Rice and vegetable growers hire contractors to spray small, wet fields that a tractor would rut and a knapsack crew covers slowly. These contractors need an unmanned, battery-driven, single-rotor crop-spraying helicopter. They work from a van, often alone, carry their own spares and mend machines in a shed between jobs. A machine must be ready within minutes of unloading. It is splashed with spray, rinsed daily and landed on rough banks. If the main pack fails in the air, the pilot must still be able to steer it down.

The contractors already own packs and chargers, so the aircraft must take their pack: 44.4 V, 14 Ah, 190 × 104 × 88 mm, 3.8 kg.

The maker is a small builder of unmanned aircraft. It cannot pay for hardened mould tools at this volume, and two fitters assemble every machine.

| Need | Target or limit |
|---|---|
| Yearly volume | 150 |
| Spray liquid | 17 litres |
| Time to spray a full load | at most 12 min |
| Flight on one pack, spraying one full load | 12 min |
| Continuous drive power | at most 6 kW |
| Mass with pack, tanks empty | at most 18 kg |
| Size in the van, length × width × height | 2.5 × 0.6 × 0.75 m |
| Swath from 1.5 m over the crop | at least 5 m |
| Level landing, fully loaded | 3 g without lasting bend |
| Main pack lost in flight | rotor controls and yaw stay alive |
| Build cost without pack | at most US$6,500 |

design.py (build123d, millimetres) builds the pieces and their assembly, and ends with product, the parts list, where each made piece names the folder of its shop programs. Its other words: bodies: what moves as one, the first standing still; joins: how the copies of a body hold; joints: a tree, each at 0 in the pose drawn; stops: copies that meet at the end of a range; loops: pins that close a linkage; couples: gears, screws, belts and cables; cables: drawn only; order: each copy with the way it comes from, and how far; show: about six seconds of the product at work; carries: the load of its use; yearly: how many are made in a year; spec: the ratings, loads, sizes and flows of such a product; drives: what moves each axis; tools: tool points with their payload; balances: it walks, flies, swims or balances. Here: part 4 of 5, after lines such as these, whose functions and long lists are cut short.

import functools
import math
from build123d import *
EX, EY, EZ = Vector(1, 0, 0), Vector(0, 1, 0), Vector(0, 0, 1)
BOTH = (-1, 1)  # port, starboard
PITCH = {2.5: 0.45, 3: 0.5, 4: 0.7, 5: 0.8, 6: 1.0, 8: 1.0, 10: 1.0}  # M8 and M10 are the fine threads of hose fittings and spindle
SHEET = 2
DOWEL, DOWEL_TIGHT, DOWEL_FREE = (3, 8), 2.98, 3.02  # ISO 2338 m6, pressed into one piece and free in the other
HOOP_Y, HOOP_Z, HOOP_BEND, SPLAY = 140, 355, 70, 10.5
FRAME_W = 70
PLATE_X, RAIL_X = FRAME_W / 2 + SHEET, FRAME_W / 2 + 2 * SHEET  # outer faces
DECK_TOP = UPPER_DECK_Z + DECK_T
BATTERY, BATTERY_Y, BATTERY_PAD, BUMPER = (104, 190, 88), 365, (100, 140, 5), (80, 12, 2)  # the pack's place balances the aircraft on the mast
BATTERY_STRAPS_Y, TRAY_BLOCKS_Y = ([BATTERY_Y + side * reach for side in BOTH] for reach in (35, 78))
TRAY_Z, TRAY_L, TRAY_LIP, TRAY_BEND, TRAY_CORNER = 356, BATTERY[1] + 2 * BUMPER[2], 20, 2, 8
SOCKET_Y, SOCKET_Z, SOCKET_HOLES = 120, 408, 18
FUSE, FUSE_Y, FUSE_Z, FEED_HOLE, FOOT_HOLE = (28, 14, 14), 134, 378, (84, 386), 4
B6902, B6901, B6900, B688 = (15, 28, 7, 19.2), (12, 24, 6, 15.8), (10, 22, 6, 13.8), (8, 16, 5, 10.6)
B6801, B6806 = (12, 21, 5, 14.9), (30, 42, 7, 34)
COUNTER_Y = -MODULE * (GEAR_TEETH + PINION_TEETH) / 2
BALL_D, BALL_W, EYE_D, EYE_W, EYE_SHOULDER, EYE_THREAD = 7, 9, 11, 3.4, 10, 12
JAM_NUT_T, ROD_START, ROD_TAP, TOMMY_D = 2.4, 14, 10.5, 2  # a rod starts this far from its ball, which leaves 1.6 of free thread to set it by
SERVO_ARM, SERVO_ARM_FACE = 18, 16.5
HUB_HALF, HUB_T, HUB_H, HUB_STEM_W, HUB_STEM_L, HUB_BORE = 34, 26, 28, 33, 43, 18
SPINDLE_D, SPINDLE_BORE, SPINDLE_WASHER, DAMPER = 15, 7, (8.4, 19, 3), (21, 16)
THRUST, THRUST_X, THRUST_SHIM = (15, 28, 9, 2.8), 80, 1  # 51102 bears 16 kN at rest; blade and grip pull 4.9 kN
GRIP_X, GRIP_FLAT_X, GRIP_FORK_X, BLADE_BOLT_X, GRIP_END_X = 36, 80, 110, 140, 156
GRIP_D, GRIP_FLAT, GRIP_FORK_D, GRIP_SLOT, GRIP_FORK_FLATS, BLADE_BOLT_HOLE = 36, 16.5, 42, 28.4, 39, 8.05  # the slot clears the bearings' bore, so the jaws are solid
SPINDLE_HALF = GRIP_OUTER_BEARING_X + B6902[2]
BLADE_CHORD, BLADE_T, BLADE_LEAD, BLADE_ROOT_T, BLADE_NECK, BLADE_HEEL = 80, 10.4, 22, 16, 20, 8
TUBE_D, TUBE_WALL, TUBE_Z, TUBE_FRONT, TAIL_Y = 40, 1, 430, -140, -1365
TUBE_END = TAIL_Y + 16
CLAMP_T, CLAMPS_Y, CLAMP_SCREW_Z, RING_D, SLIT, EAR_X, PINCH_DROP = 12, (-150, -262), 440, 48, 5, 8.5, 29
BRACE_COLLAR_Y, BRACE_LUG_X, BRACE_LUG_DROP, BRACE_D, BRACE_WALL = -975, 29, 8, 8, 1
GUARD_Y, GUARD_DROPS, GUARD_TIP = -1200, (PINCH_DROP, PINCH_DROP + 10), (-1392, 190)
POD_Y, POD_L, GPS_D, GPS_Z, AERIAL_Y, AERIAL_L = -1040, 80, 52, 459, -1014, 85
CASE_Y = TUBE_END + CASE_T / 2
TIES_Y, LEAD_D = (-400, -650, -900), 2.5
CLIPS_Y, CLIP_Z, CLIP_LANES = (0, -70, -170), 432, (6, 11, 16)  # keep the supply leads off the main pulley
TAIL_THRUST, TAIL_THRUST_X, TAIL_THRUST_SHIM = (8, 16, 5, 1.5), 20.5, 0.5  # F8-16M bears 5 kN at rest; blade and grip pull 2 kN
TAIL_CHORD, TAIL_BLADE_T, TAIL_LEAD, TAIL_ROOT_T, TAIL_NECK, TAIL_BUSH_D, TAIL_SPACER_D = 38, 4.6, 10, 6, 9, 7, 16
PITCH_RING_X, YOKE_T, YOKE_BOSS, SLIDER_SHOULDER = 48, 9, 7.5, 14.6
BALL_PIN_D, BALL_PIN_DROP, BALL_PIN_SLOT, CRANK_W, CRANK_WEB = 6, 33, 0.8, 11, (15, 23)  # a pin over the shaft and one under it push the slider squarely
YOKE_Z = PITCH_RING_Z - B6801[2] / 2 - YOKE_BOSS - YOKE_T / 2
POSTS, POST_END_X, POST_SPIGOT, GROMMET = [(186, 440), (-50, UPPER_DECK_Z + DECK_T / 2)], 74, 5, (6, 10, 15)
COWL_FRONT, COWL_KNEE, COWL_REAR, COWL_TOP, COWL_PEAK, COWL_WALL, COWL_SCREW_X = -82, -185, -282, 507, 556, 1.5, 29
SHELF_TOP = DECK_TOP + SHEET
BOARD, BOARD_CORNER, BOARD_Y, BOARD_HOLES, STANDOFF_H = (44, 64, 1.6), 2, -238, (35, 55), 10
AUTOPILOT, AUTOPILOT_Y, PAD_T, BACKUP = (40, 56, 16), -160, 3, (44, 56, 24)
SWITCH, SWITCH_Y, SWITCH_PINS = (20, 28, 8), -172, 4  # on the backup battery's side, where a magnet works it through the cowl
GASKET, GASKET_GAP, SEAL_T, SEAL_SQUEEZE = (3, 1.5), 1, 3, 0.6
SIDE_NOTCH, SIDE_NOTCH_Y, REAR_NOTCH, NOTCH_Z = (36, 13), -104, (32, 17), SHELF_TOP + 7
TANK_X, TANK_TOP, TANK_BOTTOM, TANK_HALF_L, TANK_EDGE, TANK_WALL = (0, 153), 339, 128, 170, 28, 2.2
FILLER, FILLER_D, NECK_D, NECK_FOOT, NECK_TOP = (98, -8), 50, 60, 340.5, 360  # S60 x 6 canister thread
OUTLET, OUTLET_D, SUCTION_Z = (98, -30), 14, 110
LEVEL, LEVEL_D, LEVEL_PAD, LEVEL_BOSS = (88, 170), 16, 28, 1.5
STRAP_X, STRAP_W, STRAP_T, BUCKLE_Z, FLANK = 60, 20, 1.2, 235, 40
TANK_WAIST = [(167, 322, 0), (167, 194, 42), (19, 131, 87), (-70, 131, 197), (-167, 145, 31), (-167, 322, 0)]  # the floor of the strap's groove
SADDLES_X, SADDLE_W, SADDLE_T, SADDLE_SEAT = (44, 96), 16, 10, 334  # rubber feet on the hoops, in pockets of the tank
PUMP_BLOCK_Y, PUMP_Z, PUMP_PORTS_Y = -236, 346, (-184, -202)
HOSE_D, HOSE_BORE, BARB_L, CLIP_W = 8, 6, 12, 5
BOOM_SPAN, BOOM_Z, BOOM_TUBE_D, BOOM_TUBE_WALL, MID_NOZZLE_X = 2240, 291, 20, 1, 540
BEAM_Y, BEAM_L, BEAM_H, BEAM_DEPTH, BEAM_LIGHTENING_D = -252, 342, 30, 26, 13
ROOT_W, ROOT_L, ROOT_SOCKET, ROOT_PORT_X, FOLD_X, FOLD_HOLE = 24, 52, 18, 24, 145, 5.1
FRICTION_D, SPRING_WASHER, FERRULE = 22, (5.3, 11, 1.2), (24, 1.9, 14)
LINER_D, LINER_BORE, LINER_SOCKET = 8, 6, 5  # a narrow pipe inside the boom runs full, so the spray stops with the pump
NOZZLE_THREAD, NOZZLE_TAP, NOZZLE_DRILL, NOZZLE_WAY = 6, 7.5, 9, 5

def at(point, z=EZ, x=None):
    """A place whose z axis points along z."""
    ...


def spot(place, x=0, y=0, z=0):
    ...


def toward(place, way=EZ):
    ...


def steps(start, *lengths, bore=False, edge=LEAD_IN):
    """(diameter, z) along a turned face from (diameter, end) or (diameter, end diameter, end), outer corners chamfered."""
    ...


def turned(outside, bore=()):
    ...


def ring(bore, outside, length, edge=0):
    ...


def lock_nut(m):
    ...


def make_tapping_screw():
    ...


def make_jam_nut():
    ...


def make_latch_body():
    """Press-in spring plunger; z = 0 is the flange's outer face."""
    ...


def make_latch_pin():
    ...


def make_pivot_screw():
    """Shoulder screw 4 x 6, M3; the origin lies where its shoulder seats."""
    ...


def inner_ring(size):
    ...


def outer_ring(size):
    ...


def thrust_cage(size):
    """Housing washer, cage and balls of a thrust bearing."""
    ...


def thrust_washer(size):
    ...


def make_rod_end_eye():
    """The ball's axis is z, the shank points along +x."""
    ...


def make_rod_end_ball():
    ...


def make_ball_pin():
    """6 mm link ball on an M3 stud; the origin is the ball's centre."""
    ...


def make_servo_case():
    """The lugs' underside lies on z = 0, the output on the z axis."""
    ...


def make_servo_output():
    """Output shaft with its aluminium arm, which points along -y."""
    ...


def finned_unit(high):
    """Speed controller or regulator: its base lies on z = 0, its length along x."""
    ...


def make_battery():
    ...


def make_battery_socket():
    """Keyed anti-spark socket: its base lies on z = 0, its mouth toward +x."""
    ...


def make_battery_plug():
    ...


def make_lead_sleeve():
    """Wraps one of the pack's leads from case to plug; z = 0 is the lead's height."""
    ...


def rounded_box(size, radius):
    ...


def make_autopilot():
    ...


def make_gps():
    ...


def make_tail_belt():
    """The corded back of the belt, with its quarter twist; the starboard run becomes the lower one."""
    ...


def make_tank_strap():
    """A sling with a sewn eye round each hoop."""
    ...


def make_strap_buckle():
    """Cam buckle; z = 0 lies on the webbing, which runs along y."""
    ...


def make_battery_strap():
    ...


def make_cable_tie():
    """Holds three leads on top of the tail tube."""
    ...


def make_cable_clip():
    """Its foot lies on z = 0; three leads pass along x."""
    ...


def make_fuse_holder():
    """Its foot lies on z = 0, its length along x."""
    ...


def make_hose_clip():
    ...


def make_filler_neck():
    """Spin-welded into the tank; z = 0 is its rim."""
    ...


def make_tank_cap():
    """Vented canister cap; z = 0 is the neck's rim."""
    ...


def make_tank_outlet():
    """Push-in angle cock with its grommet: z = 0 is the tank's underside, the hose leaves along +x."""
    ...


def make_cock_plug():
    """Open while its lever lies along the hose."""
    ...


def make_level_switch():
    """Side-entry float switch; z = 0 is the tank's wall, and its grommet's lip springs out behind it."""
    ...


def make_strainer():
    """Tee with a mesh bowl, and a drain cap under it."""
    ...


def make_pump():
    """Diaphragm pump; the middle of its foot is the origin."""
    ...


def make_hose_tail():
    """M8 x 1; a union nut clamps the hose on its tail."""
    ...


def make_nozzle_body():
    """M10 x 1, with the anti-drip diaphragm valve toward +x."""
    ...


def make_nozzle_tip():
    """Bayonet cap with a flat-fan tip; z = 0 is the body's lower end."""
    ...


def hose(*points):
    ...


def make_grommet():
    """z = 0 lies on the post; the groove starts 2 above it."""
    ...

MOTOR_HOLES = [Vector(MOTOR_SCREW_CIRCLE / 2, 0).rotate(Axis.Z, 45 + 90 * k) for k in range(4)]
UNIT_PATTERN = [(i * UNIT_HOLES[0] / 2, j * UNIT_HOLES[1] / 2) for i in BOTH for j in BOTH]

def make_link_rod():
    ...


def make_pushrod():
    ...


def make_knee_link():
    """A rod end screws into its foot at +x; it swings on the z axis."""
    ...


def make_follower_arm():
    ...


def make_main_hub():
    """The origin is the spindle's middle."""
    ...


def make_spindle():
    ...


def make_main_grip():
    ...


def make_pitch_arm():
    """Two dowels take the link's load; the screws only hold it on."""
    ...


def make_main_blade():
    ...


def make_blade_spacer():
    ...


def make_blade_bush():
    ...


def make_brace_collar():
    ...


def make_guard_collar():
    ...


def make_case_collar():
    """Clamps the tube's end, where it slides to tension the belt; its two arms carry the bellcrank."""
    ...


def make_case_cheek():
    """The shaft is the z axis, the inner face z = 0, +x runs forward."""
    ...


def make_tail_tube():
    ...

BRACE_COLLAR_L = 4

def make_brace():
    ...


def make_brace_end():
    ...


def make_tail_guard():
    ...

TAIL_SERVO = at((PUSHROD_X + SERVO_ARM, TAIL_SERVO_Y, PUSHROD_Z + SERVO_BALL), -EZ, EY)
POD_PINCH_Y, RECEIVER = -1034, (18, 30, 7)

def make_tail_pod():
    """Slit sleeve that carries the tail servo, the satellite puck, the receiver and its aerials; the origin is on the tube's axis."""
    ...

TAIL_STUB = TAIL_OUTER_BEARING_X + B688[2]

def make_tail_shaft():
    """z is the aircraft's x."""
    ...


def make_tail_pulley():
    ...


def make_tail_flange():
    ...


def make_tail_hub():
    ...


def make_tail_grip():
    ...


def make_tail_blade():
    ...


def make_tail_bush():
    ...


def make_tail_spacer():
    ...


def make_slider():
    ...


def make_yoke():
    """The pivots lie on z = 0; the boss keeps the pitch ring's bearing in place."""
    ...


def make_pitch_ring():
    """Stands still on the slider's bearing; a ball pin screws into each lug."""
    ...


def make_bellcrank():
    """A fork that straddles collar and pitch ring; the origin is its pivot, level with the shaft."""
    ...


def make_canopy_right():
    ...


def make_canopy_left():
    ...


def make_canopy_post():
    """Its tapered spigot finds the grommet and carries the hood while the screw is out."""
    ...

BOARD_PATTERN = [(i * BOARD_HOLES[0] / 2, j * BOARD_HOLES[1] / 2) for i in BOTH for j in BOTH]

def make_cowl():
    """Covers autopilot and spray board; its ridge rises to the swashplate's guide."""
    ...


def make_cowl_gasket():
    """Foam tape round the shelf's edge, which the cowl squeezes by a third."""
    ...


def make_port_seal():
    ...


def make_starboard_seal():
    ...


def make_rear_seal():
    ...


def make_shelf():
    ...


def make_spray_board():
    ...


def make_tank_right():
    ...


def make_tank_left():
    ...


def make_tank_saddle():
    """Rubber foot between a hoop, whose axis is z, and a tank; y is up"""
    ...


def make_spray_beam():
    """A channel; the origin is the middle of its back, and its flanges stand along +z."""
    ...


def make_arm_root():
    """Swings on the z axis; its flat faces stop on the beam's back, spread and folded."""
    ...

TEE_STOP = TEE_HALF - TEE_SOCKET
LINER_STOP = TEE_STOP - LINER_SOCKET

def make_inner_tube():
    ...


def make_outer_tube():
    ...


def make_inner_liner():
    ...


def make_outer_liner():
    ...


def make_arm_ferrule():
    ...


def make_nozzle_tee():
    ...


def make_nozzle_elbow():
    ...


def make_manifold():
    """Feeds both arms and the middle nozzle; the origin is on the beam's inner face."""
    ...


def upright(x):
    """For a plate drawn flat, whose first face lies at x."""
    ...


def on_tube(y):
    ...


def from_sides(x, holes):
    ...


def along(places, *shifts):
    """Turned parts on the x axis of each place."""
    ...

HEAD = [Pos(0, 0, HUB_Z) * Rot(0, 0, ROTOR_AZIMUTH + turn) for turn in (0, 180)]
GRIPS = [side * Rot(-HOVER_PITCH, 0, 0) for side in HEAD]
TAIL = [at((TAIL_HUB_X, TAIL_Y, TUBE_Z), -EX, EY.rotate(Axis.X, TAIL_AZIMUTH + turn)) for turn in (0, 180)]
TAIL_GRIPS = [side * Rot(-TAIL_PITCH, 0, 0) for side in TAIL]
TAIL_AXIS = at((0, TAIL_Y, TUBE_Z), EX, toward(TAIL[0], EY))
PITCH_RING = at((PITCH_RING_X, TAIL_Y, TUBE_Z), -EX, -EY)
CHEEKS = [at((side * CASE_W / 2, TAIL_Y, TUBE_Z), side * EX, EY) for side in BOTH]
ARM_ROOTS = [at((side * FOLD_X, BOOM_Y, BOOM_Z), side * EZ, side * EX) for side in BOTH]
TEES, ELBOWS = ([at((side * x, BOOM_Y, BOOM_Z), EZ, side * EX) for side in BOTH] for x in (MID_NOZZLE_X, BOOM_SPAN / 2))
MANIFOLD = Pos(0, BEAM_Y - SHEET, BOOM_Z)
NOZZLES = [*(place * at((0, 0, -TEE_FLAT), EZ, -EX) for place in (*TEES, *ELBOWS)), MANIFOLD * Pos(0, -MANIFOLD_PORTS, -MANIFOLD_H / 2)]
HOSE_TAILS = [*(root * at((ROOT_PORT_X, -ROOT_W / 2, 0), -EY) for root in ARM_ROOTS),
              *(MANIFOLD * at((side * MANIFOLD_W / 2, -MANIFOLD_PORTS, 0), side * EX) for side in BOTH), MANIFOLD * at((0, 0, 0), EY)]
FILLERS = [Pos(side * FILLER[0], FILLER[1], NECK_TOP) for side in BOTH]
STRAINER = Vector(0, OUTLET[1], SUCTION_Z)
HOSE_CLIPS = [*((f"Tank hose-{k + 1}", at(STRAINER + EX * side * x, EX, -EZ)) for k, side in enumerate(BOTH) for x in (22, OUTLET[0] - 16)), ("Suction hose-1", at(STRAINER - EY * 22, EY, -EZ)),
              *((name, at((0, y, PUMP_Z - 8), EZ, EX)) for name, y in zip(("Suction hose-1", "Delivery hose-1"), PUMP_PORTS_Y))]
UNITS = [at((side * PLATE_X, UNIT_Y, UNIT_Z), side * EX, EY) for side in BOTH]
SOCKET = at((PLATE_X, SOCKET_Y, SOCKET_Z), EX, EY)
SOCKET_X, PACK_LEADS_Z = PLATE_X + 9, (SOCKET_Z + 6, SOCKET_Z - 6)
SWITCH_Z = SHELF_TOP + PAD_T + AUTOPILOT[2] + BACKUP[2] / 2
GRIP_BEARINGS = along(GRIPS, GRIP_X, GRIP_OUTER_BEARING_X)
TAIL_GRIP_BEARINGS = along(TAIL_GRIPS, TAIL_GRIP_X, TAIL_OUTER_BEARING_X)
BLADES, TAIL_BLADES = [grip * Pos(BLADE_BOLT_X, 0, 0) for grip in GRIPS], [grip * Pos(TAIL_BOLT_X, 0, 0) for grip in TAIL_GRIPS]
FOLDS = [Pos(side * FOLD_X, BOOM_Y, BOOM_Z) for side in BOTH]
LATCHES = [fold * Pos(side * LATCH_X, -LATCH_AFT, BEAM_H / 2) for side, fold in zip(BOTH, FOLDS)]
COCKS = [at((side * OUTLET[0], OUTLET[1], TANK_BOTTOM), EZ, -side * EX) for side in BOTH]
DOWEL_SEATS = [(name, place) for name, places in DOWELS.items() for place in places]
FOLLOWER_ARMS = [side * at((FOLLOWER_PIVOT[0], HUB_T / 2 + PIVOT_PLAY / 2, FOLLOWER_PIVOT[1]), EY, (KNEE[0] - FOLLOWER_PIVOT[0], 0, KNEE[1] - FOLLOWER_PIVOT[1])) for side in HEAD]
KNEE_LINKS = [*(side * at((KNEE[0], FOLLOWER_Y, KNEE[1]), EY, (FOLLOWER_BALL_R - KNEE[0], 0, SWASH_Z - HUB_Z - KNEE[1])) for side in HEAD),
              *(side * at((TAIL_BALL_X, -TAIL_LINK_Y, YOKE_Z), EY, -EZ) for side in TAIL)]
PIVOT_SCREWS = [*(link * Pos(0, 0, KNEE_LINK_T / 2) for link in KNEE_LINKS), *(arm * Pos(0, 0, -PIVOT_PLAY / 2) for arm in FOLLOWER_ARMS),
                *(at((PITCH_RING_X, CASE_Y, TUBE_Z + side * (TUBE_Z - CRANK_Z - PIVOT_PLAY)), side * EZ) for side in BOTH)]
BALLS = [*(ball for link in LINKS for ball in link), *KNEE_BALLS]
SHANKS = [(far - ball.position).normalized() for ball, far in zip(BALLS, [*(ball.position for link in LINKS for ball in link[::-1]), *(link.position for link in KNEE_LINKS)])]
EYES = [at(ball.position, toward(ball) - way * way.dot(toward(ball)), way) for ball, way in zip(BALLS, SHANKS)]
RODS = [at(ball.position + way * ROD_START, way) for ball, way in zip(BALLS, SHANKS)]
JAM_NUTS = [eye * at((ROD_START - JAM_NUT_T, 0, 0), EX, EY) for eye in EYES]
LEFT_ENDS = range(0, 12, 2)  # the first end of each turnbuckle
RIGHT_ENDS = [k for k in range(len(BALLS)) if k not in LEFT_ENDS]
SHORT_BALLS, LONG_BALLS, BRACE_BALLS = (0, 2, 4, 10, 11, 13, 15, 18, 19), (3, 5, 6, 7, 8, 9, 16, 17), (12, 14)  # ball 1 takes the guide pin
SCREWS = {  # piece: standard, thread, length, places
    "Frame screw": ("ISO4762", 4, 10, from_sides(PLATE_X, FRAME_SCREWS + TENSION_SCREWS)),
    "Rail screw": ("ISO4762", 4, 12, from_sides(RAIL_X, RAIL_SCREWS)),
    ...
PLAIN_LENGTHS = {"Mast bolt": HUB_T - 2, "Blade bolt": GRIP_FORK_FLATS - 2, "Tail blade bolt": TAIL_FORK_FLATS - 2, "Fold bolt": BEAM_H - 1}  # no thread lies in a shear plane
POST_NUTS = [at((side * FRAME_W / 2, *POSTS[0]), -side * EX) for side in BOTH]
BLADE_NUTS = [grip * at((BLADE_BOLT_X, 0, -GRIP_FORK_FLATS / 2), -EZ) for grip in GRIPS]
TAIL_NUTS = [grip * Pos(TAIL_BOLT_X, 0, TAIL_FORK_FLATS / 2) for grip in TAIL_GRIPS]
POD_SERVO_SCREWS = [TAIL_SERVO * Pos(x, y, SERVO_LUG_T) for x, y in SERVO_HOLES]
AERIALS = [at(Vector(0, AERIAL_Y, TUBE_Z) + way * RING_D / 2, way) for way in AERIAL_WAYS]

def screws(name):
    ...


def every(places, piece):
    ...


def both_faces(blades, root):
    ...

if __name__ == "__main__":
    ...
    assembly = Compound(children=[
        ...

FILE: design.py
        *every([EYES[k] for k in RIGHT_ENDS], make_rod_end_eye()),  # Rod end eye
        *every([JAM_NUTS[k] for k in RIGHT_ENDS], make_jam_nut()),  # Rod end nut
        *every([BALLS[k] for k in LEFT_ENDS], make_rod_end_ball()),  # Left-hand rod end ball
        *every([EYES[k] for k in LEFT_ENDS], make_rod_end_eye()),  # Left-hand rod end eye
        *every([JAM_NUTS[k] for k in LEFT_ENDS], make_jam_nut()),  # Left-hand rod end nut
        *every(RODS[0:10:2], make_link_rod()),  # Link rod
        *every(KNEE_LINKS, make_knee_link()),  # Knee link
        *every(FOLLOWER_ARMS, make_follower_arm()),  # Follower arm
        *every(PIVOT_SCREWS, make_pivot_screw()),  # Pivot screw
        # Rotor head
        HEAD[0] * make_main_hub(),  # Main hub-1
        *every(along(HEAD, HUB_HALF - DAMPER[1]), ring(SPINDLE_D - 0.2, DAMPER[0] + 0.4, DAMPER[1])),  # Damper
        HEAD[0] * at((0, 0, 0), EX) * make_spindle(),  # Spindle-1
        *every(along(HEAD, HUB_HALF), ring(SPINDLE_D + 0.1, 19, GRIP_X - HUB_HALF)),  # Damper shim
        *every(GRIPS, make_main_grip()),  # Main grip
        *every(GRIP_BEARINGS, inner_ring(B6902)),  # Grip bearing inner
        *every(GRIP_BEARINGS, outer_ring(B6902)),  # Grip bearing outer
        *every(along(GRIPS, THRUST_X + THRUST[2]), ring(SPINDLE_D + 0.1, 19, THRUST_SHIM)),  # Thrust shim
        *every(along(GRIPS, THRUST_X), thrust_cage(THRUST)),  # Thrust cage
        *every(along(GRIPS, THRUST_X + THRUST[2] - THRUST[3]), thrust_washer(THRUST)),  # Thrust race
        *every(along(GRIPS, SPINDLE_HALF), ring(*SPINDLE_WASHER)),  # Spindle washer
        *every(GRIPS, make_pitch_arm()),  # Pitch arm
        *every(BLADES, make_main_blade()),  # Main blade
        *every(BLADES, make_blade_bush()),  # Blade bush
        *every(both_faces(BLADES, BLADE_ROOT_T), make_blade_spacer()),  # Blade spacer
        *every(BLADE_NUTS, lock_nut(8)),  # Blade nut
        # Tail boom
        at((0, TUBE_END, TUBE_Z), EY) * make_tail_tube(),  # Tail tube-1
        Pos(0, COUNTER_Y, TUBE_Z) * make_tail_belt(),  # Tail belt-1
        *every([on_tube(y) for y in TIES_Y], make_cable_tie()),  # Cable tie
        on_tube(BRACE_COLLAR_Y) * make_brace_collar(),  # Brace collar-1
        *every([rod * Pos(0, 0, BRACE_COLLAR_L) for rod in RODS[12:16:2]], make_brace()),  # Brace
        *every(RODS[12:16], make_brace_end()),  # Brace end
        Pos(0, POD_Y, TUBE_Z) * make_tail_pod(),  # Tail pod-1
        at((EAR_X, POD_PINCH_Y, TUBE_Z - PINCH_DROP), EX) * lock_nut(3),  # Pod nut-1
        TAIL_SERVO * make_servo_case(),  # Tail servo case-1
        TAIL_SERVO * make_servo_output(),  # Tail servo output-1
        *every(POD_SERVO_SCREWS, make_tapping_screw()),  # Pod servo screw
        Pos(0, POD_Y + 5, GPS_Z) * make_gps(),  # Satellite puck-1
        at((-RING_D / 2, POD_Y - 10, TUBE_Z), -EX, EZ) * rounded_box(RECEIVER, 2),  # Receiver-1
        *every(AERIALS, turned(steps(0, (3.4, AERIAL_L)))),  # Aerial
        on_tube(GUARD_Y) * make_guard_collar(),  # Guard collar-1
        upright(-EAR_X - SHEET) * make_tail_guard(),  # Tail guard-1
        on_tube(CASE_Y) * make_case_collar(),  # Case collar-1
        *every(CHEEKS, make_case_cheek()),  # Case cheek
        *every(CHEEKS, inner_ring(B6900)),  # Tail bearing inner
        *every(CHEEKS, outer_ring(B6900)),  # Tail bearing outer
        # Tail rotor
        TAIL_AXIS * make_tail_shaft(),  # Tail shaft-1
        TAIL_AXIS * make_tail_pulley(),  # Tail pulley-1
        TAIL_AXIS * make_tail_flange(),  # Tail flange-1
        TAIL[0] * make_slider(),  # Slider-1
        TAIL[0] * Pos(0, 0, YOKE_Z) * make_yoke(),  # Yoke-1
        PITCH_RING * Pos(0, 0, -B6801[2] / 2) * inner_ring(B6801),  # Slider bearing inner-1
        PITCH_RING * Pos(0, 0, -B6801[2] / 2) * outer_ring(B6801),  # Slider bearing outer-1
        PITCH_RING * make_pitch_ring(),  # Pitch ring-1
        *every([at((PITCH_RING_X, TAIL_Y, TUBE_Z + side * BALL_PIN_DROP), -side * EZ, EY) for side in BOTH], make_ball_pin()),  # Ball pin
        Pos(PITCH_RING_X, CASE_Y, TUBE_Z) * make_bellcrank(),  # Bellcrank-1
        RODS[10] * make_pushrod(),  # Pushrod-1
        TAIL[0] * make_tail_hub(),  # Tail hub-1
        *every(TAIL_GRIPS, make_tail_grip()),  # Tail grip
        *every(TAIL_GRIP_BEARINGS, inner_ring(B688)),  # Tail grip bearing inner
        *every(TAIL_GRIP_BEARINGS, outer_ring(B688)),  # Tail grip bearing outer
        *every(along(TAIL_GRIPS, TAIL_THRUST_X + TAIL_THRUST[2]), ring(B688[0] + 0.1, 10, TAIL_THRUST_SHIM)),  # Tail thrust shim
        *every(along(TAIL_GRIPS, TAIL_THRUST_X), thrust_cage(TAIL_THRUST)),  # Tail thrust cage
        *every(along(TAIL_GRIPS, TAIL_THRUST_X + TAIL_THRUST[2] - TAIL_THRUST[3]), thrust_washer(TAIL_THRUST)),  # Tail thrust race
        *every(along(TAIL_GRIPS, TAIL_STUB), ring(5.3, 10, 1)),  # Tail grip washer
        *every(TAIL_BLADES, make_tail_blade()),  # Tail blade
        *every(TAIL_BLADES, make_tail_bush()),  # Tail bush
        *every(both_faces(TAIL_BLADES, TAIL_ROOT_T), make_tail_spacer()),  # Tail spacer
        *every(TAIL_NUTS, lock_nut(5)),  # Tail nut
        # Electrics
        Pos(0, BATTERY_Y, TRAY_Z + SHEET) * rounded_box(BATTERY_PAD, 5),  # Battery pad-1

        Pos(0, BATTERY_Y, TRAY_Z + SHEET + BATTERY_PAD[2]) * make_battery(),  # Battery-1
        *every([at((0, BATTERY_Y + end * TRAY_L / 2, TRAY_Z + TRAY_LIP - BUMPER[1] / 2), -end * EY, EX) for end in BOTH], rounded_box(BUMPER, 2)),  # Battery bumper
        *every([Pos(0, y, 0) for y in BATTERY_STRAPS_Y], make_battery_strap()),  # Battery strap
        SOCKET * make_battery_socket(),  # Battery socket-1
        SOCKET * make_battery_plug(),  # Battery plug-1
        *every([Pos(0, 0, z) for z in PACK_LEADS_Z], make_lead_sleeve()),  # Lead sleeve
        at((RAIL_X, FUSE_Y, FUSE_Z), EX, EY) * make_fuse_holder(),  # Fuse holder-1
        *every(from_sides(FRAME_W / 2 - 1.8, [FEED_HOLE]), make_grommet()),  # Feed grommet
        UNITS[0] * finned_unit(20),  # Regulator-1
        UNITS[1] * finned_unit(26),  # Speed controller-1
        *every([at((-PLATE_X, y, CLIP_Z), -EX, EY) for y in CLIPS_Y], make_cable_clip()),  # Cable clip
        Pos(0, 0, DECK_TOP) * make_shelf(),  # Shelf-1
        *every([Pos(x, BOARD_Y + y, DECK_TOP) for x, y in BOARD_PATTERN], ring(3, 4.2, STANDOFF_H)),  # Standoff
        Pos(0, BOARD_Y, DECK_TOP + STANDOFF_H) * make_spray_board(),  # Spray board-1
        Pos(0, AUTOPILOT_Y, SHELF_TOP) * rounded_box((AUTOPILOT[0] - 4, AUTOPILOT[1] - 6, PAD_T), 3),  # Damping pad-1
        Pos(0, AUTOPILOT_Y, SHELF_TOP + PAD_T) * make_autopilot(),  # Autopilot-1
        Pos(0, AUTOPILOT_Y, SHELF_TOP + PAD_T + AUTOPILOT[2]) * rounded_box(BACKUP, 4),  # Backup battery-1
        at((BACKUP[0] / 2, SWITCH_Y, SWITCH_Z), EX, EZ) * rounded_box(SWITCH, 2),  # Backup switch-1
        Pos(0, (COWL_FRONT + COWL_REAR) / 2, SHELF_TOP) * make_cowl_gasket(),  # Cowl gasket-1
        at((-PLATE_X, SIDE_NOTCH_Y, SHELF_TOP), EX, EY) * make_port_seal(),  # Port seal-1
        at((PLATE_X - SEAL_T, SIDE_NOTCH_Y, SHELF_TOP), EX, EY) * make_starboard_seal(),  # Starboard seal-1
        at((0, COWL_REAR + SEAL_T, SHELF_TOP), -EY, EX) * make_rear_seal(),  # Rear seal-1
        Pos(0, 0, 0) * make_cowl(),  # Cowl-1
        # Canopy
        Pos(0, 0, 0) * make_canopy_left(),  # Canopy left-1
        Pos(0, 0, 0) * make_canopy_right(),  # Canopy right-1
        *every(from_sides(PLATE_X, POSTS), make_canopy_post()),  # Canopy post
        *every(POST_NUTS, lock_nut(4)),  # Post nut
        *every(from_sides(POST_END_X, POSTS), make_grommet()),  # Grommet
        # Spray system
        Pos(0, 0, 0) * make_tank_left(),  # Tank left-1
        Pos(0, 0, 0) * make_tank_right(),  # Tank right-1
        *every(FILLERS, make_filler_neck()),  # Filler neck
        *every(FILLERS, make_tank_cap()),  # Tank cap
        *every(COCKS, make_tank_outlet()),  # Tank outlet
        *every(COCKS, make_cock_plug()),  # Cock plug
        *every([at((side * LEVEL[0], -TANK_HALF_L - LEVEL_BOSS, LEVEL[1]), -EY) for side in BOTH], make_level_switch()),  # Level switch
        *every([at((side * x - SADDLE_T / 2, end * HOOP_Y, HOOP_Z), EX, EY) for end in (1, -1) for side in BOTH for x in SADDLES_X], make_tank_saddle()),  # Tank saddle
        *every([Pos(side * STRAP_X, 0, 0) for side in BOTH], make_tank_strap()),  # Tank strap
        *every([at((side * STRAP_X, TANK_WAIST[-1][0] - STRAP_T, BUCKLE_Z), -EY, EX) for side in BOTH], make_strap_buckle()),  # Strap buckle
        Pos(STRAINER) * make_strainer(),  # Strainer-1
        *every([at(STRAINER, EZ, side * EX) for side in BOTH], hose((16, 0, 0), (OUTLET[0] - 10, 0, 0))),  # Tank hose
        Pos(0, 0, 0) * hose(STRAINER - EY * 16, (0, PUMP_PORTS_Y[0], SUCTION_Z), (0, PUMP_PORTS_Y[0], PUMP_Z - 2)),  # Suction hose-1
        Pos(0, 0, 0) * hose((0, PUMP_PORTS_Y[1], PUMP_Z - 2), (0, PUMP_PORTS_Y[1], BOOM_Z), spot(HOSE_TAILS[4], z=5)),  # Delivery hose-1
        *every([place for _, place in HOSE_CLIPS], make_hose_clip()),  # Hose clip
        Pos(0, PUMP_BLOCK_Y, PUMP_Z) * make_pump(),  # Pump-1
        at((0, BEAM_Y, BOOM_Z), -EY, EX) * make_spray_beam(),  # Spray beam-1
        MANIFOLD * make_manifold(),  # Manifold-1
        *every(HOSE_TAILS, make_hose_tail()),  # Hose tail
        *every(ARM_ROOTS, make_arm_root()),  # Arm root
        *every([fold * Pos(0, 0, z) for fold in FOLDS for z in (-ROOT_W / 2 - 1, ROOT_W / 2)], ring(5.3, FRICTION_D, 1)),  # Friction washer
        *every([fold * at((0, 0, -BEAM_H / 2), -EZ) for fold in FOLDS], ring(*SPRING_WASHER)),  # Spring washer
        *every([fold * at((0, 0, -BEAM_H / 2 - SPRING_WASHER[2]), -EZ) for fold in FOLDS], lock_nut(5)),  # Fold nut
        *every(LATCHES, make_latch_body()),  # Latch body
        *every(LATCHES, make_latch_pin()),  # Latch pin
        *every(along(ARM_ROOTS, ROOT_L - ROOT_SOCKET), make_inner_tube()),  # Inner tube
        *every(along(ARM_ROOTS, ROOT_L), make_arm_ferrule()),  # Arm ferrule
        *every(along(ARM_ROOTS, ROOT_L - ROOT_SOCKET - LINER_SOCKET), make_inner_liner()),  # Inner liner
        *every(along(TEES, LINER_STOP), make_outer_liner()),  # Outer liner
        *every(TEES, make_nozzle_tee()),  # Nozzle tee
        along(TEES, TEE_STOP)[0] * make_outer_tube(),  # Port tube-1
        along(TEES, TEE_STOP)[1] * make_outer_tube(),  # Starboard tube-1
        *every(ELBOWS, make_nozzle_elbow()),  # Nozzle elbow
        *every(NOZZLES, make_nozzle_body()),  # Nozzle body
        *every([place * Pos(0, 0, -54) for place in NOZZLES], make_nozzle_tip()),  # Nozzle tip
        # Screws
        *screws("Frame screw"),  # Frame screw
        *screws("Rail screw"),  # Rail screw
        *screws("Hoop clamp screw"),  # Hoop clamp screw
        *screws("Hoop cap screw"),  # Hoop cap screw
        *screws("Block screw"),  # Block screw
        *screws("Spacer screw"),  # Spacer screw
        *screws("Tray screw"),  # Tray screw
        *screws("Pump screw"),  # Pump screw
        *screws("Beam screw"),  # Beam screw
        *screws("Unit screw"),  # Unit screw
        *screws("Motor screw"),  # Motor screw
        *screws("Gear screw"),  # Gear screw
        *screws("Mast bolt"),  # Mast bolt
        *screws("Mount screw"),  # Mount screw
        *screws("Servo screw"),  # Servo screw
        *screws("Guide screw"),  # Guide screw
        *screws("Keeper screw"),  # Keeper screw
        *screws("Spindle screw"),  # Spindle screw
        *screws("Pitch arm screw"),  # Pitch arm screw
        *screws("Blade bolt"),  # Blade bolt
        *screws("Short ball screw"),  # Short ball screw
        *screws("Long ball screw"),  # Long ball screw
        *screws("Brace screw"),  # Brace screw
        *screws("Pinch screw"),  # Pinch screw
        *screws("Guard screw"),  # Guard screw
        *screws("Pod screw"),  # Pod screw
        *screws("Cheek screw"),  # Cheek screw
        *screws("Tail grip screw"),  # Tail grip screw
        *screws("Tail blade bolt"),  # Tail blade bolt
        *screws("Fold bolt"),  # Fold bolt
        *screws("Fitting screw"),  # Fitting screw
        *screws("Board screw"),  # Board screw
        *screws("Cowl screw"),  # Cowl screw
        *screws("Canopy screw"),  # Canopy screw
        *screws("Motor set screw"),  # Motor set screw
        *screws("Pulley set screw"),  # Pulley set screw
        *screws("Tail set screw"),  # Tail set screw
    ])


# ---------------------------------------------------------------- the product

def n(name, *numbers):
    return [f"{name}-{k}" for k in numbers or (1,)]


def bearing(name, *numbers):
    return [f"{name} bearing {part}-{k}" for k in numbers for part in ("inner", "outer")]


def ball_screw(k):
    for name, balls in (("Short ball screw", SHORT_BALLS), ("Long ball screw", LONG_BALLS), ("Brace screw", BRACE_BALLS)):
        if k in balls:
            return f"{name}-{balls.index(k) + 1}"
    return "Guide pin-1"


def end_part(part, k):
    name, ends = ("Left-hand rod end", LEFT_ENDS) if k in LEFT_ENDS else ("Rod end", RIGHT_ENDS)
    return f"{name} {part}-{ends.index(k) + 1}"


def balls(*ks):
    return [copy for k in ks for copy in (end_part("ball", k), ball_screw(k))]


def eyes(*ks):
    return [end_part(part, k) for k in ks for part in ("eye", "nut")]


def put(copies, way=None, travel=30):
    copies = [copies] if isinstance(copies, str) else copies
    return {"put": copies} if way is None else {"put": copies, "from": [round(v, 5) for v in Vector(way).normalized()], "travel": travel}


def laid(copy, how):
    return {"put": [copy], "in_place": how}


def driven(name, *numbers, travel=None):
    """Screws go in one by one, each along its own axis."""
    _, _, length, places = SCREWS[name]
    return [put(f"{name}-{k}", toward(places[k - 1]), travel or length + 2) for k in numbers or range(1, len(places) + 1)]


def group(name, steps, way=None, travel=30):
    return [{"group": name, "steps": steps}, put("@" + name, way, travel)]


def dowels(name):
    return [put(f"Dowel-{k + 1}", toward(place), 8) for k, (seat_, place) in enumerate(DOWEL_SEATS) if seat_ == name]


def rod_end(k):
    return group(f"rod end {k + 1}", [put([end_part("eye", k), end_part("ball", k)]), put(end_part("nut", k), SHANKS[k], 13)], -SHANKS[k], 10)


def fix_ball(k):
    return put(ball_screw(k), toward(BALLS[k]), 22)


def fit_link(name, first, middle, way):
    return [*group(name, [*middle, *rod_end(first), *rod_end(first + 1)], way, 14), fix_ball(first), fix_ball(first + 1)]


def made(name, material, finish, **more):
    return {name: {"folder": name.lower().replace(" ", "_"), "material": material, "finish": finish, **more}}


def bought(names, what, finish=None, grams=None, **more):
    names = [names] if isinstance(names, str) else names
    grams = grams if isinstance(grams, tuple) else [grams] * len(names)
    return {name: {"bought": what, **({"finish": finish} if finish else {}), **({"grams": g} if g else {}), **more} for name, g in zip(names, grams)}


def thread(male, d, start, end, pitch=None, **more):
    return {"male": male, "d": d, "pitch": pitch or PITCH[d], "from": list(start), "to": list(end), **more}


def shanked_bolt(name, grams, pitch=None):
    (_, m, length, _), plain = SCREWS[name], PLAIN_LENGTHS[name]
    return bought(name, f"close-tolerance socket bolt M{m} x {length}, {plain} of plain shank, class 12.9", "zinc steel", grams, material="alloy steel 42CrMo4",
                  threads=[thread(True, m, (0, 0, -plain), (0, 0, -length), pitch)])


def hinge(name, on, moves, point, axis, **more):
    return {"name": name, "type": "hinge", "on": on, "moves": moves, "at": list(point), "axis": list(axis), **more}


def ball_joint(name, on, moves, k):
    return {"name": name, "type": "ball", "on": on, "moves": moves, "at": list(BALLS[k].position), "axis": list(toward(BALLS[k])), "range": [-24, 24]}


def ball_loop(link, body, k):
    return {"between": [link, body], "at": list(BALLS[k].position), "axis": list(toward(BALLS[k])), "type": "ball"}


SHEET_ALLOY, BAR_ALLOY, HARD_ALLOY, SHAFT_STEEL = "aluminium 6061-T6", "aluminium 6061-T6", "aluminium 7075-T6", "hardened shaft steel"
BRIGHT, BLACK, WHITE = "anodised aluminium", "#1c1c1e anodised", "#f2f2ee plastic"
SERVO_UNIT = "waterproof servo 40 x 20, 7.4 V, 3.5 N m, 0.1 s for 60 degrees, with arm"
MOTOR_UNIT = "brushless outrunner motor 63100, 44.4 V 6000 W, 360 rpm/V"
EYE_SHANK = ((EYE_SHOULDER, 0, 0), (EYE_SHOULDER + EYE_THREAD, 0, 0))
ARM_THREAD = [thread(False, 3, (0, -SERVO_ARM, SERVO_ARM_FACE), (0, -SERVO_ARM, SERVO_ARM_FACE - 5))]
FILLER_UNIT, TANK_STRAP_UNIT = "spin-weld filler neck S60 x 6 with vented screw cap", "webbing strap 20 mm with end loops and cam buckle"
NOZZLE = "spray nozzle M10 x 1 with anti-drip valve, bayonet cap and ceramic flat-fan tip 110-01"
UNIT_THREADS = [thread(False, 3, (x, y, 0), (x, y, 6)) for x, y in UNIT_PATTERN]
FORK_ROOT = (BLADE_BOLT_X - GRIP_FORK_X, GRIP_FORK_D / 2)
BLADE_FOLD = round(180 - math.degrees(math.atan2(FORK_ROOT[1], FORK_ROOT[0]) + math.asin(BLADE_NECK / math.hypot(*FORK_ROOT))) - 0.1, 1)
TWO = ((0, 1), (1, 2))  # index and number of each of a pair
SIDES = ((1, "port"), (2, "starboard"))

PIECES = {
    **made("Hoop", BAR_ALLOY, "aluminium"), **made("Skid", BAR_ALLOY, "aluminium"), **made("Rung", BAR_ALLOY, "aluminium"), **made("Rail", SHEET_ALLOY, BRIGHT),
    **made("Hoop clamp", BAR_ALLOY, BRIGHT), **made("Hoop cap", HARD_ALLOY, BRIGHT),
    **made("Cross block", BAR_ALLOY, BRIGHT), **made("Battery tray", "aluminium 5052-H32", BLACK), **made("Side plate", HARD_ALLOY, BLACK), **made("Frame spacer", BAR_ALLOY, BRIGHT),
    **made("Lower deck", BAR_ALLOY, BRIGHT), **made("Upper deck", BAR_ALLOY, BRIGHT), **made("Top block", BAR_ALLOY, BRIGHT), **made("Servo mount", BAR_ALLOY, BRIGHT),
    **made("Motor plate", BAR_ALLOY, BRIGHT), **made("Tube clamp", BAR_ALLOY, BRIGHT), **made("Shelf", SHEET_ALLOY, BLACK),
    **made("Motor pulley", HARD_ALLOY, BRIGHT), **made("Main pulley", HARD_ALLOY, BLACK), **made("Tail drive pulley", HARD_ALLOY, BRIGHT), **made("Tail drive flange", BAR_ALLOY, BRIGHT),
    **made("Countershaft", "case-hardening steel 16MnCr5", "steel"), **made("Pinion", HARD_ALLOY, "nickel"), **made("Mast", SHAFT_STEEL, "steel"), **made("Gear hub", HARD_ALLOY, BRIGHT),
    **made("Main gear", "acetal (POM)", "black plastic"),
    **made("Fixed ring", HARD_ALLOY, BRIGHT), **made("Turning ring", HARD_ALLOY, BRIGHT), **made("Swash guide", "acetal (POM)", WHITE), **made("Guide pin", "stainless steel 303", "stainless steel"),
    **made("Link rod", HARD_ALLOY, BRIGHT), **made("Pushrod", HARD_ALLOY, BRIGHT), **made("Knee link", HARD_ALLOY, BRIGHT), **made("Follower arm", "acetal (POM)", "black plastic"),
    **made("Main hub", HARD_ALLOY, BRIGHT), **made("Spindle", "alloy steel 42CrMo4", "blackened steel"), **made("Main grip", HARD_ALLOY, BRIGHT), **made("Pitch arm", HARD_ALLOY, BRIGHT),
    **made("Blade bush", "alloy steel 42CrMo4", "zinc steel"), **made("Blade spacer", BAR_ALLOY, BRIGHT),
    **made("Tail tube", HARD_ALLOY, BLACK), **made("Brace", BAR_ALLOY, BLACK),
    **made("Brace end", BAR_ALLOY, BRIGHT), **made("Brace collar", BAR_ALLOY, BRIGHT), **made("Guard collar", BAR_ALLOY, BRIGHT), **made("Tail guard", HARD_ALLOY, BLACK),
    **made("Tail pod", "PA12", "black plastic"), **made("Case collar", BAR_ALLOY, BRIGHT), **made("Case cheek", BAR_ALLOY, BRIGHT),
    **made("Tail shaft", SHAFT_STEEL, "steel"), **made("Tail pulley", HARD_ALLOY, BRIGHT), **made("Tail flange", BAR_ALLOY, BRIGHT), **made("Slider", "phosphor bronze", "bronze"),
    **made("Yoke", HARD_ALLOY, BRIGHT), **made("Pitch ring", BAR_ALLOY, BRIGHT), **made("Bellcrank", HARD_ALLOY, BRIGHT), **made("Tail hub", "alloy steel 42CrMo4", "zinc steel"),
    **made("Tail grip", HARD_ALLOY, BRIGHT), **made("Tail bush", "alloy steel 42CrMo4", "zinc steel"), **made("Tail spacer", BAR_ALLOY, BRIGHT),
    **made("Tail blade", "phenolic laminate", "dark grey paint"),
    **made("Spray board", "FR4", "green plastic"), **made("Cowl", "PA12", "#d6d0d0 plastic"),
    **made("Port seal", "rubber EPDM", "black rubber"), **made("Starboard seal", "rubber EPDM", "black rubber"), **made("Rear seal", "rubber EPDM", "black rubber"),
    **made("Canopy left", "ASA", WHITE, inside="#c8763e paint", flexible=True),  # the cheeks spring 5 mm outward over the posts' spigots
    **made("Canopy right", "ASA", WHITE, inside="#c8763e paint", flexible=True),
    **made("Canopy post", BAR_ALLOY, BRIGHT),
    **made("Tank left", "HDPE", "#ebeadf plastic"), **made("Tank right", "HDPE", "#ebeadf plastic"),
    **made("Tank saddle", "rubber EPDM", "black rubber"), **made("Spray beam", "aluminium 6063-T6", BRIGHT), **made("Manifold", BAR_ALLOY, BLACK), **made("Arm root", BAR_ALLOY, BLACK),
    **made("Inner tube", BAR_ALLOY, BLACK), **made("Nozzle tee", "PVC", "black plastic"), **made("Nozzle elbow", "PVC", "black plastic"),
    **made("Port tube", BAR_ALLOY, "#f0603a paint", folder="outer_tube"), **made("Starboard tube", BAR_ALLOY, "#e4ee5c paint", folder="outer_tube"),
    **made("Inner liner", "PVC", "grey plastic"), **made("Outer liner", "PVC", "grey plastic"), **made("Arm ferrule", BAR_ALLOY, BRIGHT),

    **bought("Main blade", "carbon rotor blade 995 mm, 16 mm root, one of a matched and balanced pair", "#e6e8e4 paint", 400, material="carbon fibre"),
    **bought("Motor stator", MOTOR_UNIT, "black paint", 570, threads=[thread(False, 4, p, p + EZ * 8) for p in MOTOR_HOLES]),
    **bought("Motor rotor", MOTOR_UNIT, "aluminium", 430),
    **bought("Servo case", SERVO_UNIT, "black plastic", 68), **bought("Servo output", SERVO_UNIT, "aluminium", 6, threads=ARM_THREAD),
    **bought("Tail servo case", SERVO_UNIT, "black plastic", 68), **bought("Tail servo output", SERVO_UNIT, "aluminium", 6, threads=ARM_THREAD),
    **bought("Main belt", "toothed belt HTD 585-5M-20", "black rubber", 42, material="rubber"), **bought("Tail belt", "toothed belt HTD 2652-3M-9", "black rubber", 58, material="rubber"),
    **bought("One-way clutch", "drawn-cup roller clutch HFL1626, 16 x 22 x 26", "steel", 24), **bought("Key", "parallel key DIN 6885 A 4 x 4 x 18", "steel", 2),
    **{f"{name} bearing {part}": {"bought": f"BEARING {size}"} for name, size in (("Mast", 6902), ("Counter", 6901), ("Grip", 6902), ("Slider", 6801), ("Tail", 6900), ("Tail grip", 688)) for part in ("inner", "outer")},
    **bought(["Swash bearing inner", "Swash bearing outer"], "sealed ball bearing 6806, 30 x 42 x 7", "steel", (10, 14)),
    **bought(["Uniball", "Uniball race"], "polymer spherical bearing 15 x 26 x 12, dry-running ball with an E10 bore for a sliding shaft", "dark grey plastic", (3, 2.5), material="acetal (POM)"),
    **bought(["Thrust cage", "Thrust race"], "thrust ball bearing 51102, 15 x 28 x 9", "steel", (14, 9)), **bought(["Tail thrust cage", "Tail thrust race"], "thrust ball bearing F8-16M, 8 x 16 x 5", "steel", (2.4, 1.5)),
    **bought("Rod end ball", "rod end M3, 7 mm ball", "stainless steel", 1.2),
    **bought("Rod end eye", "rod end M3, 7 mm ball", "stainless steel", 2.7, threads=[thread(True, 3, *EYE_SHANK)]), **bought("Rod end nut", "ISO4032 M3"),
    **bought("Left-hand rod end ball", "rod end M3 left-hand, 7 mm ball", "stainless steel", 1.2),
    **bought("Left-hand rod end eye", "rod end M3 left-hand, 7 mm ball", "stainless steel", 2.7, threads=[thread(True, 3, *EYE_SHANK, left=True)]),
    **bought("Left-hand rod end nut", "hexagon nut M3 left-hand", "stainless steel", 0.4, threads=[thread(False, 3, (0, 0, 0), (0, 0, JAM_NUT_T), left=True)]),
    **bought("Pivot screw", "shoulder screw 4 x 6, M3, hardened", "stainless steel", 1.7, threads=[thread(True, 3, (0, 0, 0), (0, 0, -5))]),
    **bought("Guide ball", "brass link ball 7 mm, 4 mm bore", "brass", 1),
    **bought("Ball pin", "hardened link ball 6 mm on an M3 stud", "stainless steel", 1.8, threads=[thread(True, 3, (0, 0, 9), (0, 0, 14))]),
    **bought("Damper", "rubber damper bush 15 x 21 x 16, NBR 90 Shore", "black rubber", 3.6, material="rubber NBR"),
    **bought("Damper shim", "support washer 15 x 19 x 2", "steel", 1.6), **bought("Thrust shim", "shim washer 15 x 19 x 1", "steel", 0.8), **bought("Tail thrust shim", "shim washer 8 x 10 x 0.5", "steel", 0.1),
    **bought("Spindle washer", "hardened washer 8.4 x 19 x 3", "steel", 5.4), **bought("Tail grip washer", "ISO7089 M5"), **bought("Keeper washer", "ISO7089 M2.5"),
    **bought("Friction washer", "fibre friction washer 5.3 x 22 x 1", "dark grey plastic", 0.5, material="bakelite"), **bought("Spring washer", "conical spring washer DIN 6796 M5", "stainless steel", 0.7),
    **bought("Swash circlip", "single-turn retaining ring for a 30 mm shaft, 0.66 thick", "stainless steel", 1.1, flexible=True),
    **bought(["Mast nut", "Tail nut", "Fold nut"], "ISO7040 M5"), **bought("Post nut", "ISO10511 M4"), **bought("Blade nut", "ISO7040 M8"), **bought("Pod nut", "ISO10511 M3"),
    **bought("Dowel", f"ISO2338 {DOWEL[0]}x{DOWEL[1]}"), **bought("Pod servo screw", "TAPPING 2.9x9.5"), **bought("Standoff", f"STANDOFF M3x{STANDOFF_H}"),
    **bought(["Latch body", "Latch pin"], "press-in spring plunger with knob, 5 mm pin", "stainless steel", (5, 7), material="stainless steel 303"),
    **{name: {"bought": f"{standard} M{m}x{length}"} for name, (standard, m, length, _) in SCREWS.items()},
    **shanked_bolt("Mast bolt", 7), **shanked_bolt("Blade bolt", 25, 1.25), **shanked_bolt("Tail blade bolt", 6), **shanked_bolt("Fold bolt", 8),
    **bought("Spindle screw", "socket cap screw ISO 21269 M8 x 1 x 20, class 12.9", "blackened steel", 14, material="alloy steel 42CrMo4", threads=[thread(True, 8, (0, 0, 0), (0, 0, -20))]),
    **bought("Canopy screw", "knurled thumb screw DIN 653 M3 x 10", "aluminium", 1.1, threads=[thread(True, 3, (0, 0, 0), (0, 0, -10))]),
    **bought("Battery", "lithium polymer battery 12S 44.4 V 14 Ah 25C, with cell monitor, charge protection and thermistor", "black plastic", 3800),
    **bought("Backup battery", "rechargeable lithium iron phosphate receiver battery 2S 6.6 V 2 Ah 20C, with charge protection and thermistor", "blue plastic", 115),
    **bought("Backup switch", "magnet-operated electronic receiver switch 20 A", "black plastic", 7),
    **bought("Fuse holder", "sealed push-in fuse holder with 58 V 10 A blade fuse", "black plastic", 9, material="PA6"),
    **bought("Cowl gasket", "self-adhesive closed-cell foam tape 3 x 1.5, 540 long", "black foam", 0.4, material="foam"),
    **bought("Battery pad", "self-adhesive sponge-rubber pad 100 x 140 x 5", "black foam", 20, material="foam"),
    **bought("Battery bumper", "self-adhesive sponge-rubber strip 80 x 12 x 2", "black foam", 0.5, material="foam"),
    **bought("Battery socket", "anti-spark battery connector 60 V 200 A", "black plastic", 16, threads=[thread(False, 3, (k * SOCKET_HOLES / 2, 0, 0), (k * SOCKET_HOLES / 2, 0, 4.6)) for k in BOTH]),
    **bought("Battery plug", "anti-spark battery connector 60 V 200 A", "red plastic", 14),
    **bought("Lead sleeve", "self-adhesive wrap-on cable sleeve 7 mm, 121 long", "black fabric", 2, material="fabric"),
    **bought("Speed controller", "brushless speed controller 12S 200 A with governor", BLACK, 250, threads=UNIT_THREADS),
    **bought("Regulator", "fused step-down regulator 44.4 V to 7.4 V 20 A and 12 V 5 A", BLACK, 120, threads=UNIT_THREADS),
    **bought("Autopilot", "helicopter autopilot 7.4 V with gyros, barometer and 20 A servo rail on two redundant XT60 inputs", "dark grey plastic", 70),
    **bought("Damping pad", "self-adhesive damping pad 36 x 50 x 3", "grey foam", 2, material="foam"),
    **bought("Satellite puck", "satellite receiver and compass 5 V", "#c9ccc8 plastic", 32), **bought("Receiver", "radio receiver 2.4 GHz 5 V", "black plastic", 9),
    **bought("Aerial", "whip aerial 2.4 GHz, 85 mm", WHITE, 2),
    **bought("Battery strap", "webbing strap 20 mm, hook and loop", "black fabric", 9, material="fabric"),
    **bought("Tank strap", TANK_STRAP_UNIT, "#d9d3b0 fabric", 14, material="fabric"), **bought("Strap buckle", TANK_STRAP_UNIT, "#d9d3b0 plastic", 9, material="acetal (POM)"),
    **bought("Cable clip", "push-in triple cable clip", "black plastic", 1, material="PA6"), **bought("Hose clip", "ear clip 8 mm", "stainless steel", 0.7, flexible=True),
    **bought("Cable tie", "cable tie 3.6 x 200", "black plastic", 0.7, material="PA6", flexible=True),
    **bought(["Grommet", "Feed grommet"], "rubber grommet 6 x 10 x 15", "black rubber", 0.6, material="rubber EPDM"), **bought("Skid plug", "tube end plug 16 mm", "black plastic", 2.5, material="LDPE"),
    **bought("Filler neck", FILLER_UNIT, "#ebeadf plastic", 14, material="HDPE", threads=[thread(True, NECK_D, (0, 0, -16), (0, 0, 0), 6)]),
    **bought("Tank cap", FILLER_UNIT, "#f2d832 plastic", 23, material="HDPE", threads=[thread(False, NECK_D, (0, 0, -16), (0, 0, 0), 6)]),
    **bought(["Tank outlet", "Cock plug"], "push-in angle cock with FKM grommet and seals, 6 mm hose", "black plastic", (6, 2), material="PP"),
    **bought("Level switch", "side-entry float switch with FKM grommet, reed contact 0.5 A", "black plastic", 14, material="PP"),
    **bought("Strainer", "tee strainer 50 mesh with drain cap, 6 mm hose", "black plastic", 13, material="PP"),
    **bought(["Tank hose", "Suction hose", "Delivery hose"], "polyurethane hose 8 x 6", "#dfe0b4 plastic", (2, 10, 2.5), material="TPU", tube=HOSE_D),
    **bought("Pump", "diaphragm pump 12 V 25 W, 2.5 L/min, 4 bar, FKM valves", "aluminium", 270),
    **bought("Hose tail", "hose tail M8 x 1 with union nut, for 8 x 6 hose", "stainless steel", 8, material="stainless steel 316", threads=[thread(True, 8, (0, 0, 0), (0, 0, -6))]),
    **bought("Nozzle body", NOZZLE, "black plastic", 28, material="acetal (POM)", threads=[thread(True, 10, (0, 0, 0), (0, 0, NOZZLE_THREAD))]),
    **bought("Nozzle tip", NOZZLE, "#3f8f7c plastic", 6, material="acetal (POM)"),
}

BODIES = {
    "frame": n("Side plate", 1, 2),
    "motor": [*n("Motor rotor"), *n("Motor pulley"), *n("Motor set screw")],
    "countershaft": [*n("Countershaft"), *n("Key"), *n("Pinion"), *n("One-way clutch"), *n("Main pulley"), *n("Tail drive pulley"), *n("Tail drive flange"), *n("Pulley set screw"), *n("Counter bearing inner", 1, 2)],
    "rotor": [*n("Mast"), *n("Gear hub"), *n("Main gear"), *n("Gear screw", *range(1, 7)), *n("Mast bolt", 1, 2), *n("Mast nut", 1, 2), *n("Mast bearing inner", 1, 2, 3), *n("Main hub"), *n("Spindle"),
              *n("Damper", 1, 2), *n("Damper shim", 1, 2), *n("Grip bearing inner", 1, 2, 3, 4), *n("Thrust race", 1, 2), *n("Thrust shim", 1, 2), *n("Spindle washer", 1, 2), *n("Spindle screw", 1, 2), *n("Pivot screw", 5, 6)],  # the spindle teeters a little in its dampers
    "uniball": n("Uniball"),
    "guide ball": n("Guide ball"),
    "fixed ring": [*n("Fixed ring"), *n("Swash bearing outer"), *n("Keeper screw", 1, 2, 3), *n("Keeper washer", 1, 2, 3), *balls(1, 3, 5)],
    "turning ring": [*n("Turning ring"), *n("Uniball race"), *n("Swash bearing inner"), *n("Swash circlip"), *balls(6, 8, 16, 17)],
    **{f"servo arm {k + 1}": [*n("Servo output", k + 1), *balls(2 * k)] for k in range(3)},
    **{f"servo link {k + 1}": [*n("Link rod", k + 1), *eyes(2 * k, 2 * k + 1)] for k in range(3)},
    **{f"grip {j}": [*n("Main grip", j), *n("Grip bearing outer", 2 * j - 1, 2 * j), *n("Thrust cage", j), *n("Pitch arm", j), *n("Pitch arm screw", 2 * j - 1, 2 * j),
                     *n("Blade bolt", j), *n("Blade nut", j), *balls(7 + 2 * k), *(f"Dowel-{i + 1}" for i, (name, _) in enumerate(DOWEL_SEATS) if name == f"Main grip-{j}")] for k, j in TWO},
    **{f"blade {j}": [*n("Main blade", j), *n("Blade bush", j), *n("Blade spacer", 2 * j - 1, 2 * j)] for k, j in TWO},
    **{f"pitch link {j}": [*n("Link rod", 3 + j), *eyes(6 + 2 * k, 7 + 2 * k)] for k, j in TWO},
    **{f"follower arm {j}": n("Follower arm", j) for k, j in TWO},
    **{f"follower link {j}": [*n("Knee link", j), *n("Pivot screw", j), *eyes(16 + k)] for k, j in TWO},
    "tail rotor": [*n("Tail shaft"), *n("Tail pulley"), *n("Tail flange"), *n("Tail set screw", 1, 2), *n("Tail bearing inner", 1, 2), *n("Tail hub"), *n("Tail grip bearing inner", 1, 2, 3, 4),
                   *n("Tail thrust race", 1, 2), *n("Tail thrust shim", 1, 2), *n("Tail grip washer", 1, 2), *n("Tail grip screw", 1, 2)],
    "slider": [*n("Slider"), *n("Yoke"), *n("Slider bearing inner")],
    "pitch ring": [*n("Pitch ring"), *n("Slider bearing outer"), *n("Ball pin", 1, 2)],
    **{f"tail grip {j}": [*n("Tail grip", j), *n("Tail grip bearing outer", 2 * j - 1, 2 * j), *n("Tail thrust cage", j), *n("Tail blade", j), *n("Tail bush", j), *n("Tail spacer", 2 * j - 1, 2 * j),
                          *n("Tail blade bolt", j), *n("Tail nut", j), *balls(18 + k)] for k, j in TWO},  # a tail blade can lag on its bolt against friction
    **{f"tail link {j}": [*n("Knee link", 2 + j), *n("Pivot screw", 2 + j), *eyes(18 + k)] for k, j in TWO},
    "tail servo arm": [*n("Tail servo output"), *balls(10)],
    "pushrod": [*n("Pushrod"), *eyes(10, 11)],
    "bellcrank": [*n("Bellcrank"), *balls(11)],
    **{f"{side} arm": [*n("Arm root", j), *n("Hose tail", j), *n("Inner tube", j), *n("Nozzle tee", j), *n(f"{side.title()} tube"), *n("Nozzle elbow", j), *n("Nozzle body", j, j + 2), *n("Nozzle tip", j, j + 2),
                       *n("Arm ferrule", j), *n("Inner liner", j), *n("Outer liner", j), *n("Fitting screw", 3 * j - 2, 3 * j - 1, 3 * j)] for j, side in SIDES},
    **{f"{side} latch": n("Latch pin", j) for j, side in SIDES},
    **{f"{side} cock": n("Cock plug", j) for j, side in SIDES},
}

JOINS = [
    *([f"Hoop-{j}", f"{other}-{k}", "weld"] for j in (1, 2) for k in (1, 2) for other in ("Skid", "Rung")),  # TIG, in a jig; the weldment is then aged
    *([f"Hoop {half}-{k}", f"Hoop-{1 + k % 2}", "clamp"] for k in (1, 2, 3, 4) for half in ("clamp", "cap")),  # no weld where the hoops bend most
    *([f"Dowel-{k + 1}", name, "press"] for k, (name, _) in enumerate(DOWEL_SEATS)),
    *([f"Skid plug-{j}", f"Skid-{j}", "press"] for j in (1, 2)),
    *([f"Mast bearing outer-{k + 1}", seat_, "press"] for k, seat_ in enumerate(("Lower deck-1", "Upper deck-1", "Top block-1"))),
    *([f"Mast bearing inner-{k}", "Mast-1", "press"] for k in (1, 2, 3)),  # push fits, so that the mast draws out
    *([f"Counter bearing outer-{k + 1}", seat_, "press"] for k, seat_ in enumerate(("Lower deck-1", "Upper deck-1"))),
    *([f"Counter bearing inner-{k}", "Countershaft-1", "press"] for k in (1, 2)),
    ["One-way clutch-1", "Main pulley-1", "press"],  # an R6 bore, with retaining compound
    ["One-way clutch-1", "Countershaft-1", "press"],  # its sprung rollers grip the shaft one way only, and let go in autorotation
    ["Motor pulley-1", "Motor rotor-1", "glue"],  # retaining compound, beside the set screw
    ["Swash circlip-1", "Turning ring-1", "snap"],
    ["Uniball race-1", "Turning ring-1", "press"], ["Swash bearing inner-1", "Turning ring-1", "press"], ["Swash bearing outer-1", "Fixed ring-1", "press"],
    *([f"Damper-{j}", other, "press"] for j in (1, 2) for other in ("Main hub-1", "Spindle-1")),
    *([f"{name} bearing outer-{k}", f"{grip}-{(k + 1) // 2}", "press"] for name, grip in (("Grip", "Main grip"), ("Tail grip", "Tail grip")) for k in (1, 2, 3, 4)),
    *([f"{name} bearing inner-{k}", shaft, "press"] for name, shaft in (("Grip", "Spindle-1"), ("Tail grip", "Tail hub-1")) for k in (1, 2, 3, 4)),  # push fits, kept by the end screws
    *([f"{bush}-{j}", f"{blade}-{j}", "glue"] for bush, blade in (("Blade bush", "Main blade"), ("Tail bush", "Tail blade")) for j in (1, 2)),
    *([collar, "Tail tube-1", "clamp"] for collar in ("Tube clamp-1", "Tube clamp-2", "Brace collar-1", "Tail pod-1", "Guard collar-1", "Case collar-1")),
    *([f"Brace end-{k}", f"Brace-{(k + 1) // 2}", "glue"] for k in (1, 2, 3, 4)),
    *([f"Tail bearing {part}-{j}", other, "press"] for j in (1, 2) for part, other in (("outer", f"Case cheek-{j}"), ("inner", "Tail shaft-1"))),  # the inner rings are push fits
    ["Yoke-1", "Slider-1", "press"], ["Slider bearing inner-1", "Slider-1", "press"], ["Slider bearing outer-1", "Pitch ring-1", "press"],  # the outer ring with retaining compound
    ["Satellite puck-1", "Tail pod-1", "glue"], ["Receiver-1", "Tail pod-1", "glue"], ["Damping pad-1", "Shelf-1", "glue"], ["Autopilot-1", "Damping pad-1", "glue"],
    ["Backup battery-1", "Autopilot-1", "glue"], ["Backup switch-1", "Backup battery-1", "glue"], ["Cowl gasket-1", "Shelf-1", "glue"],  # foam tape
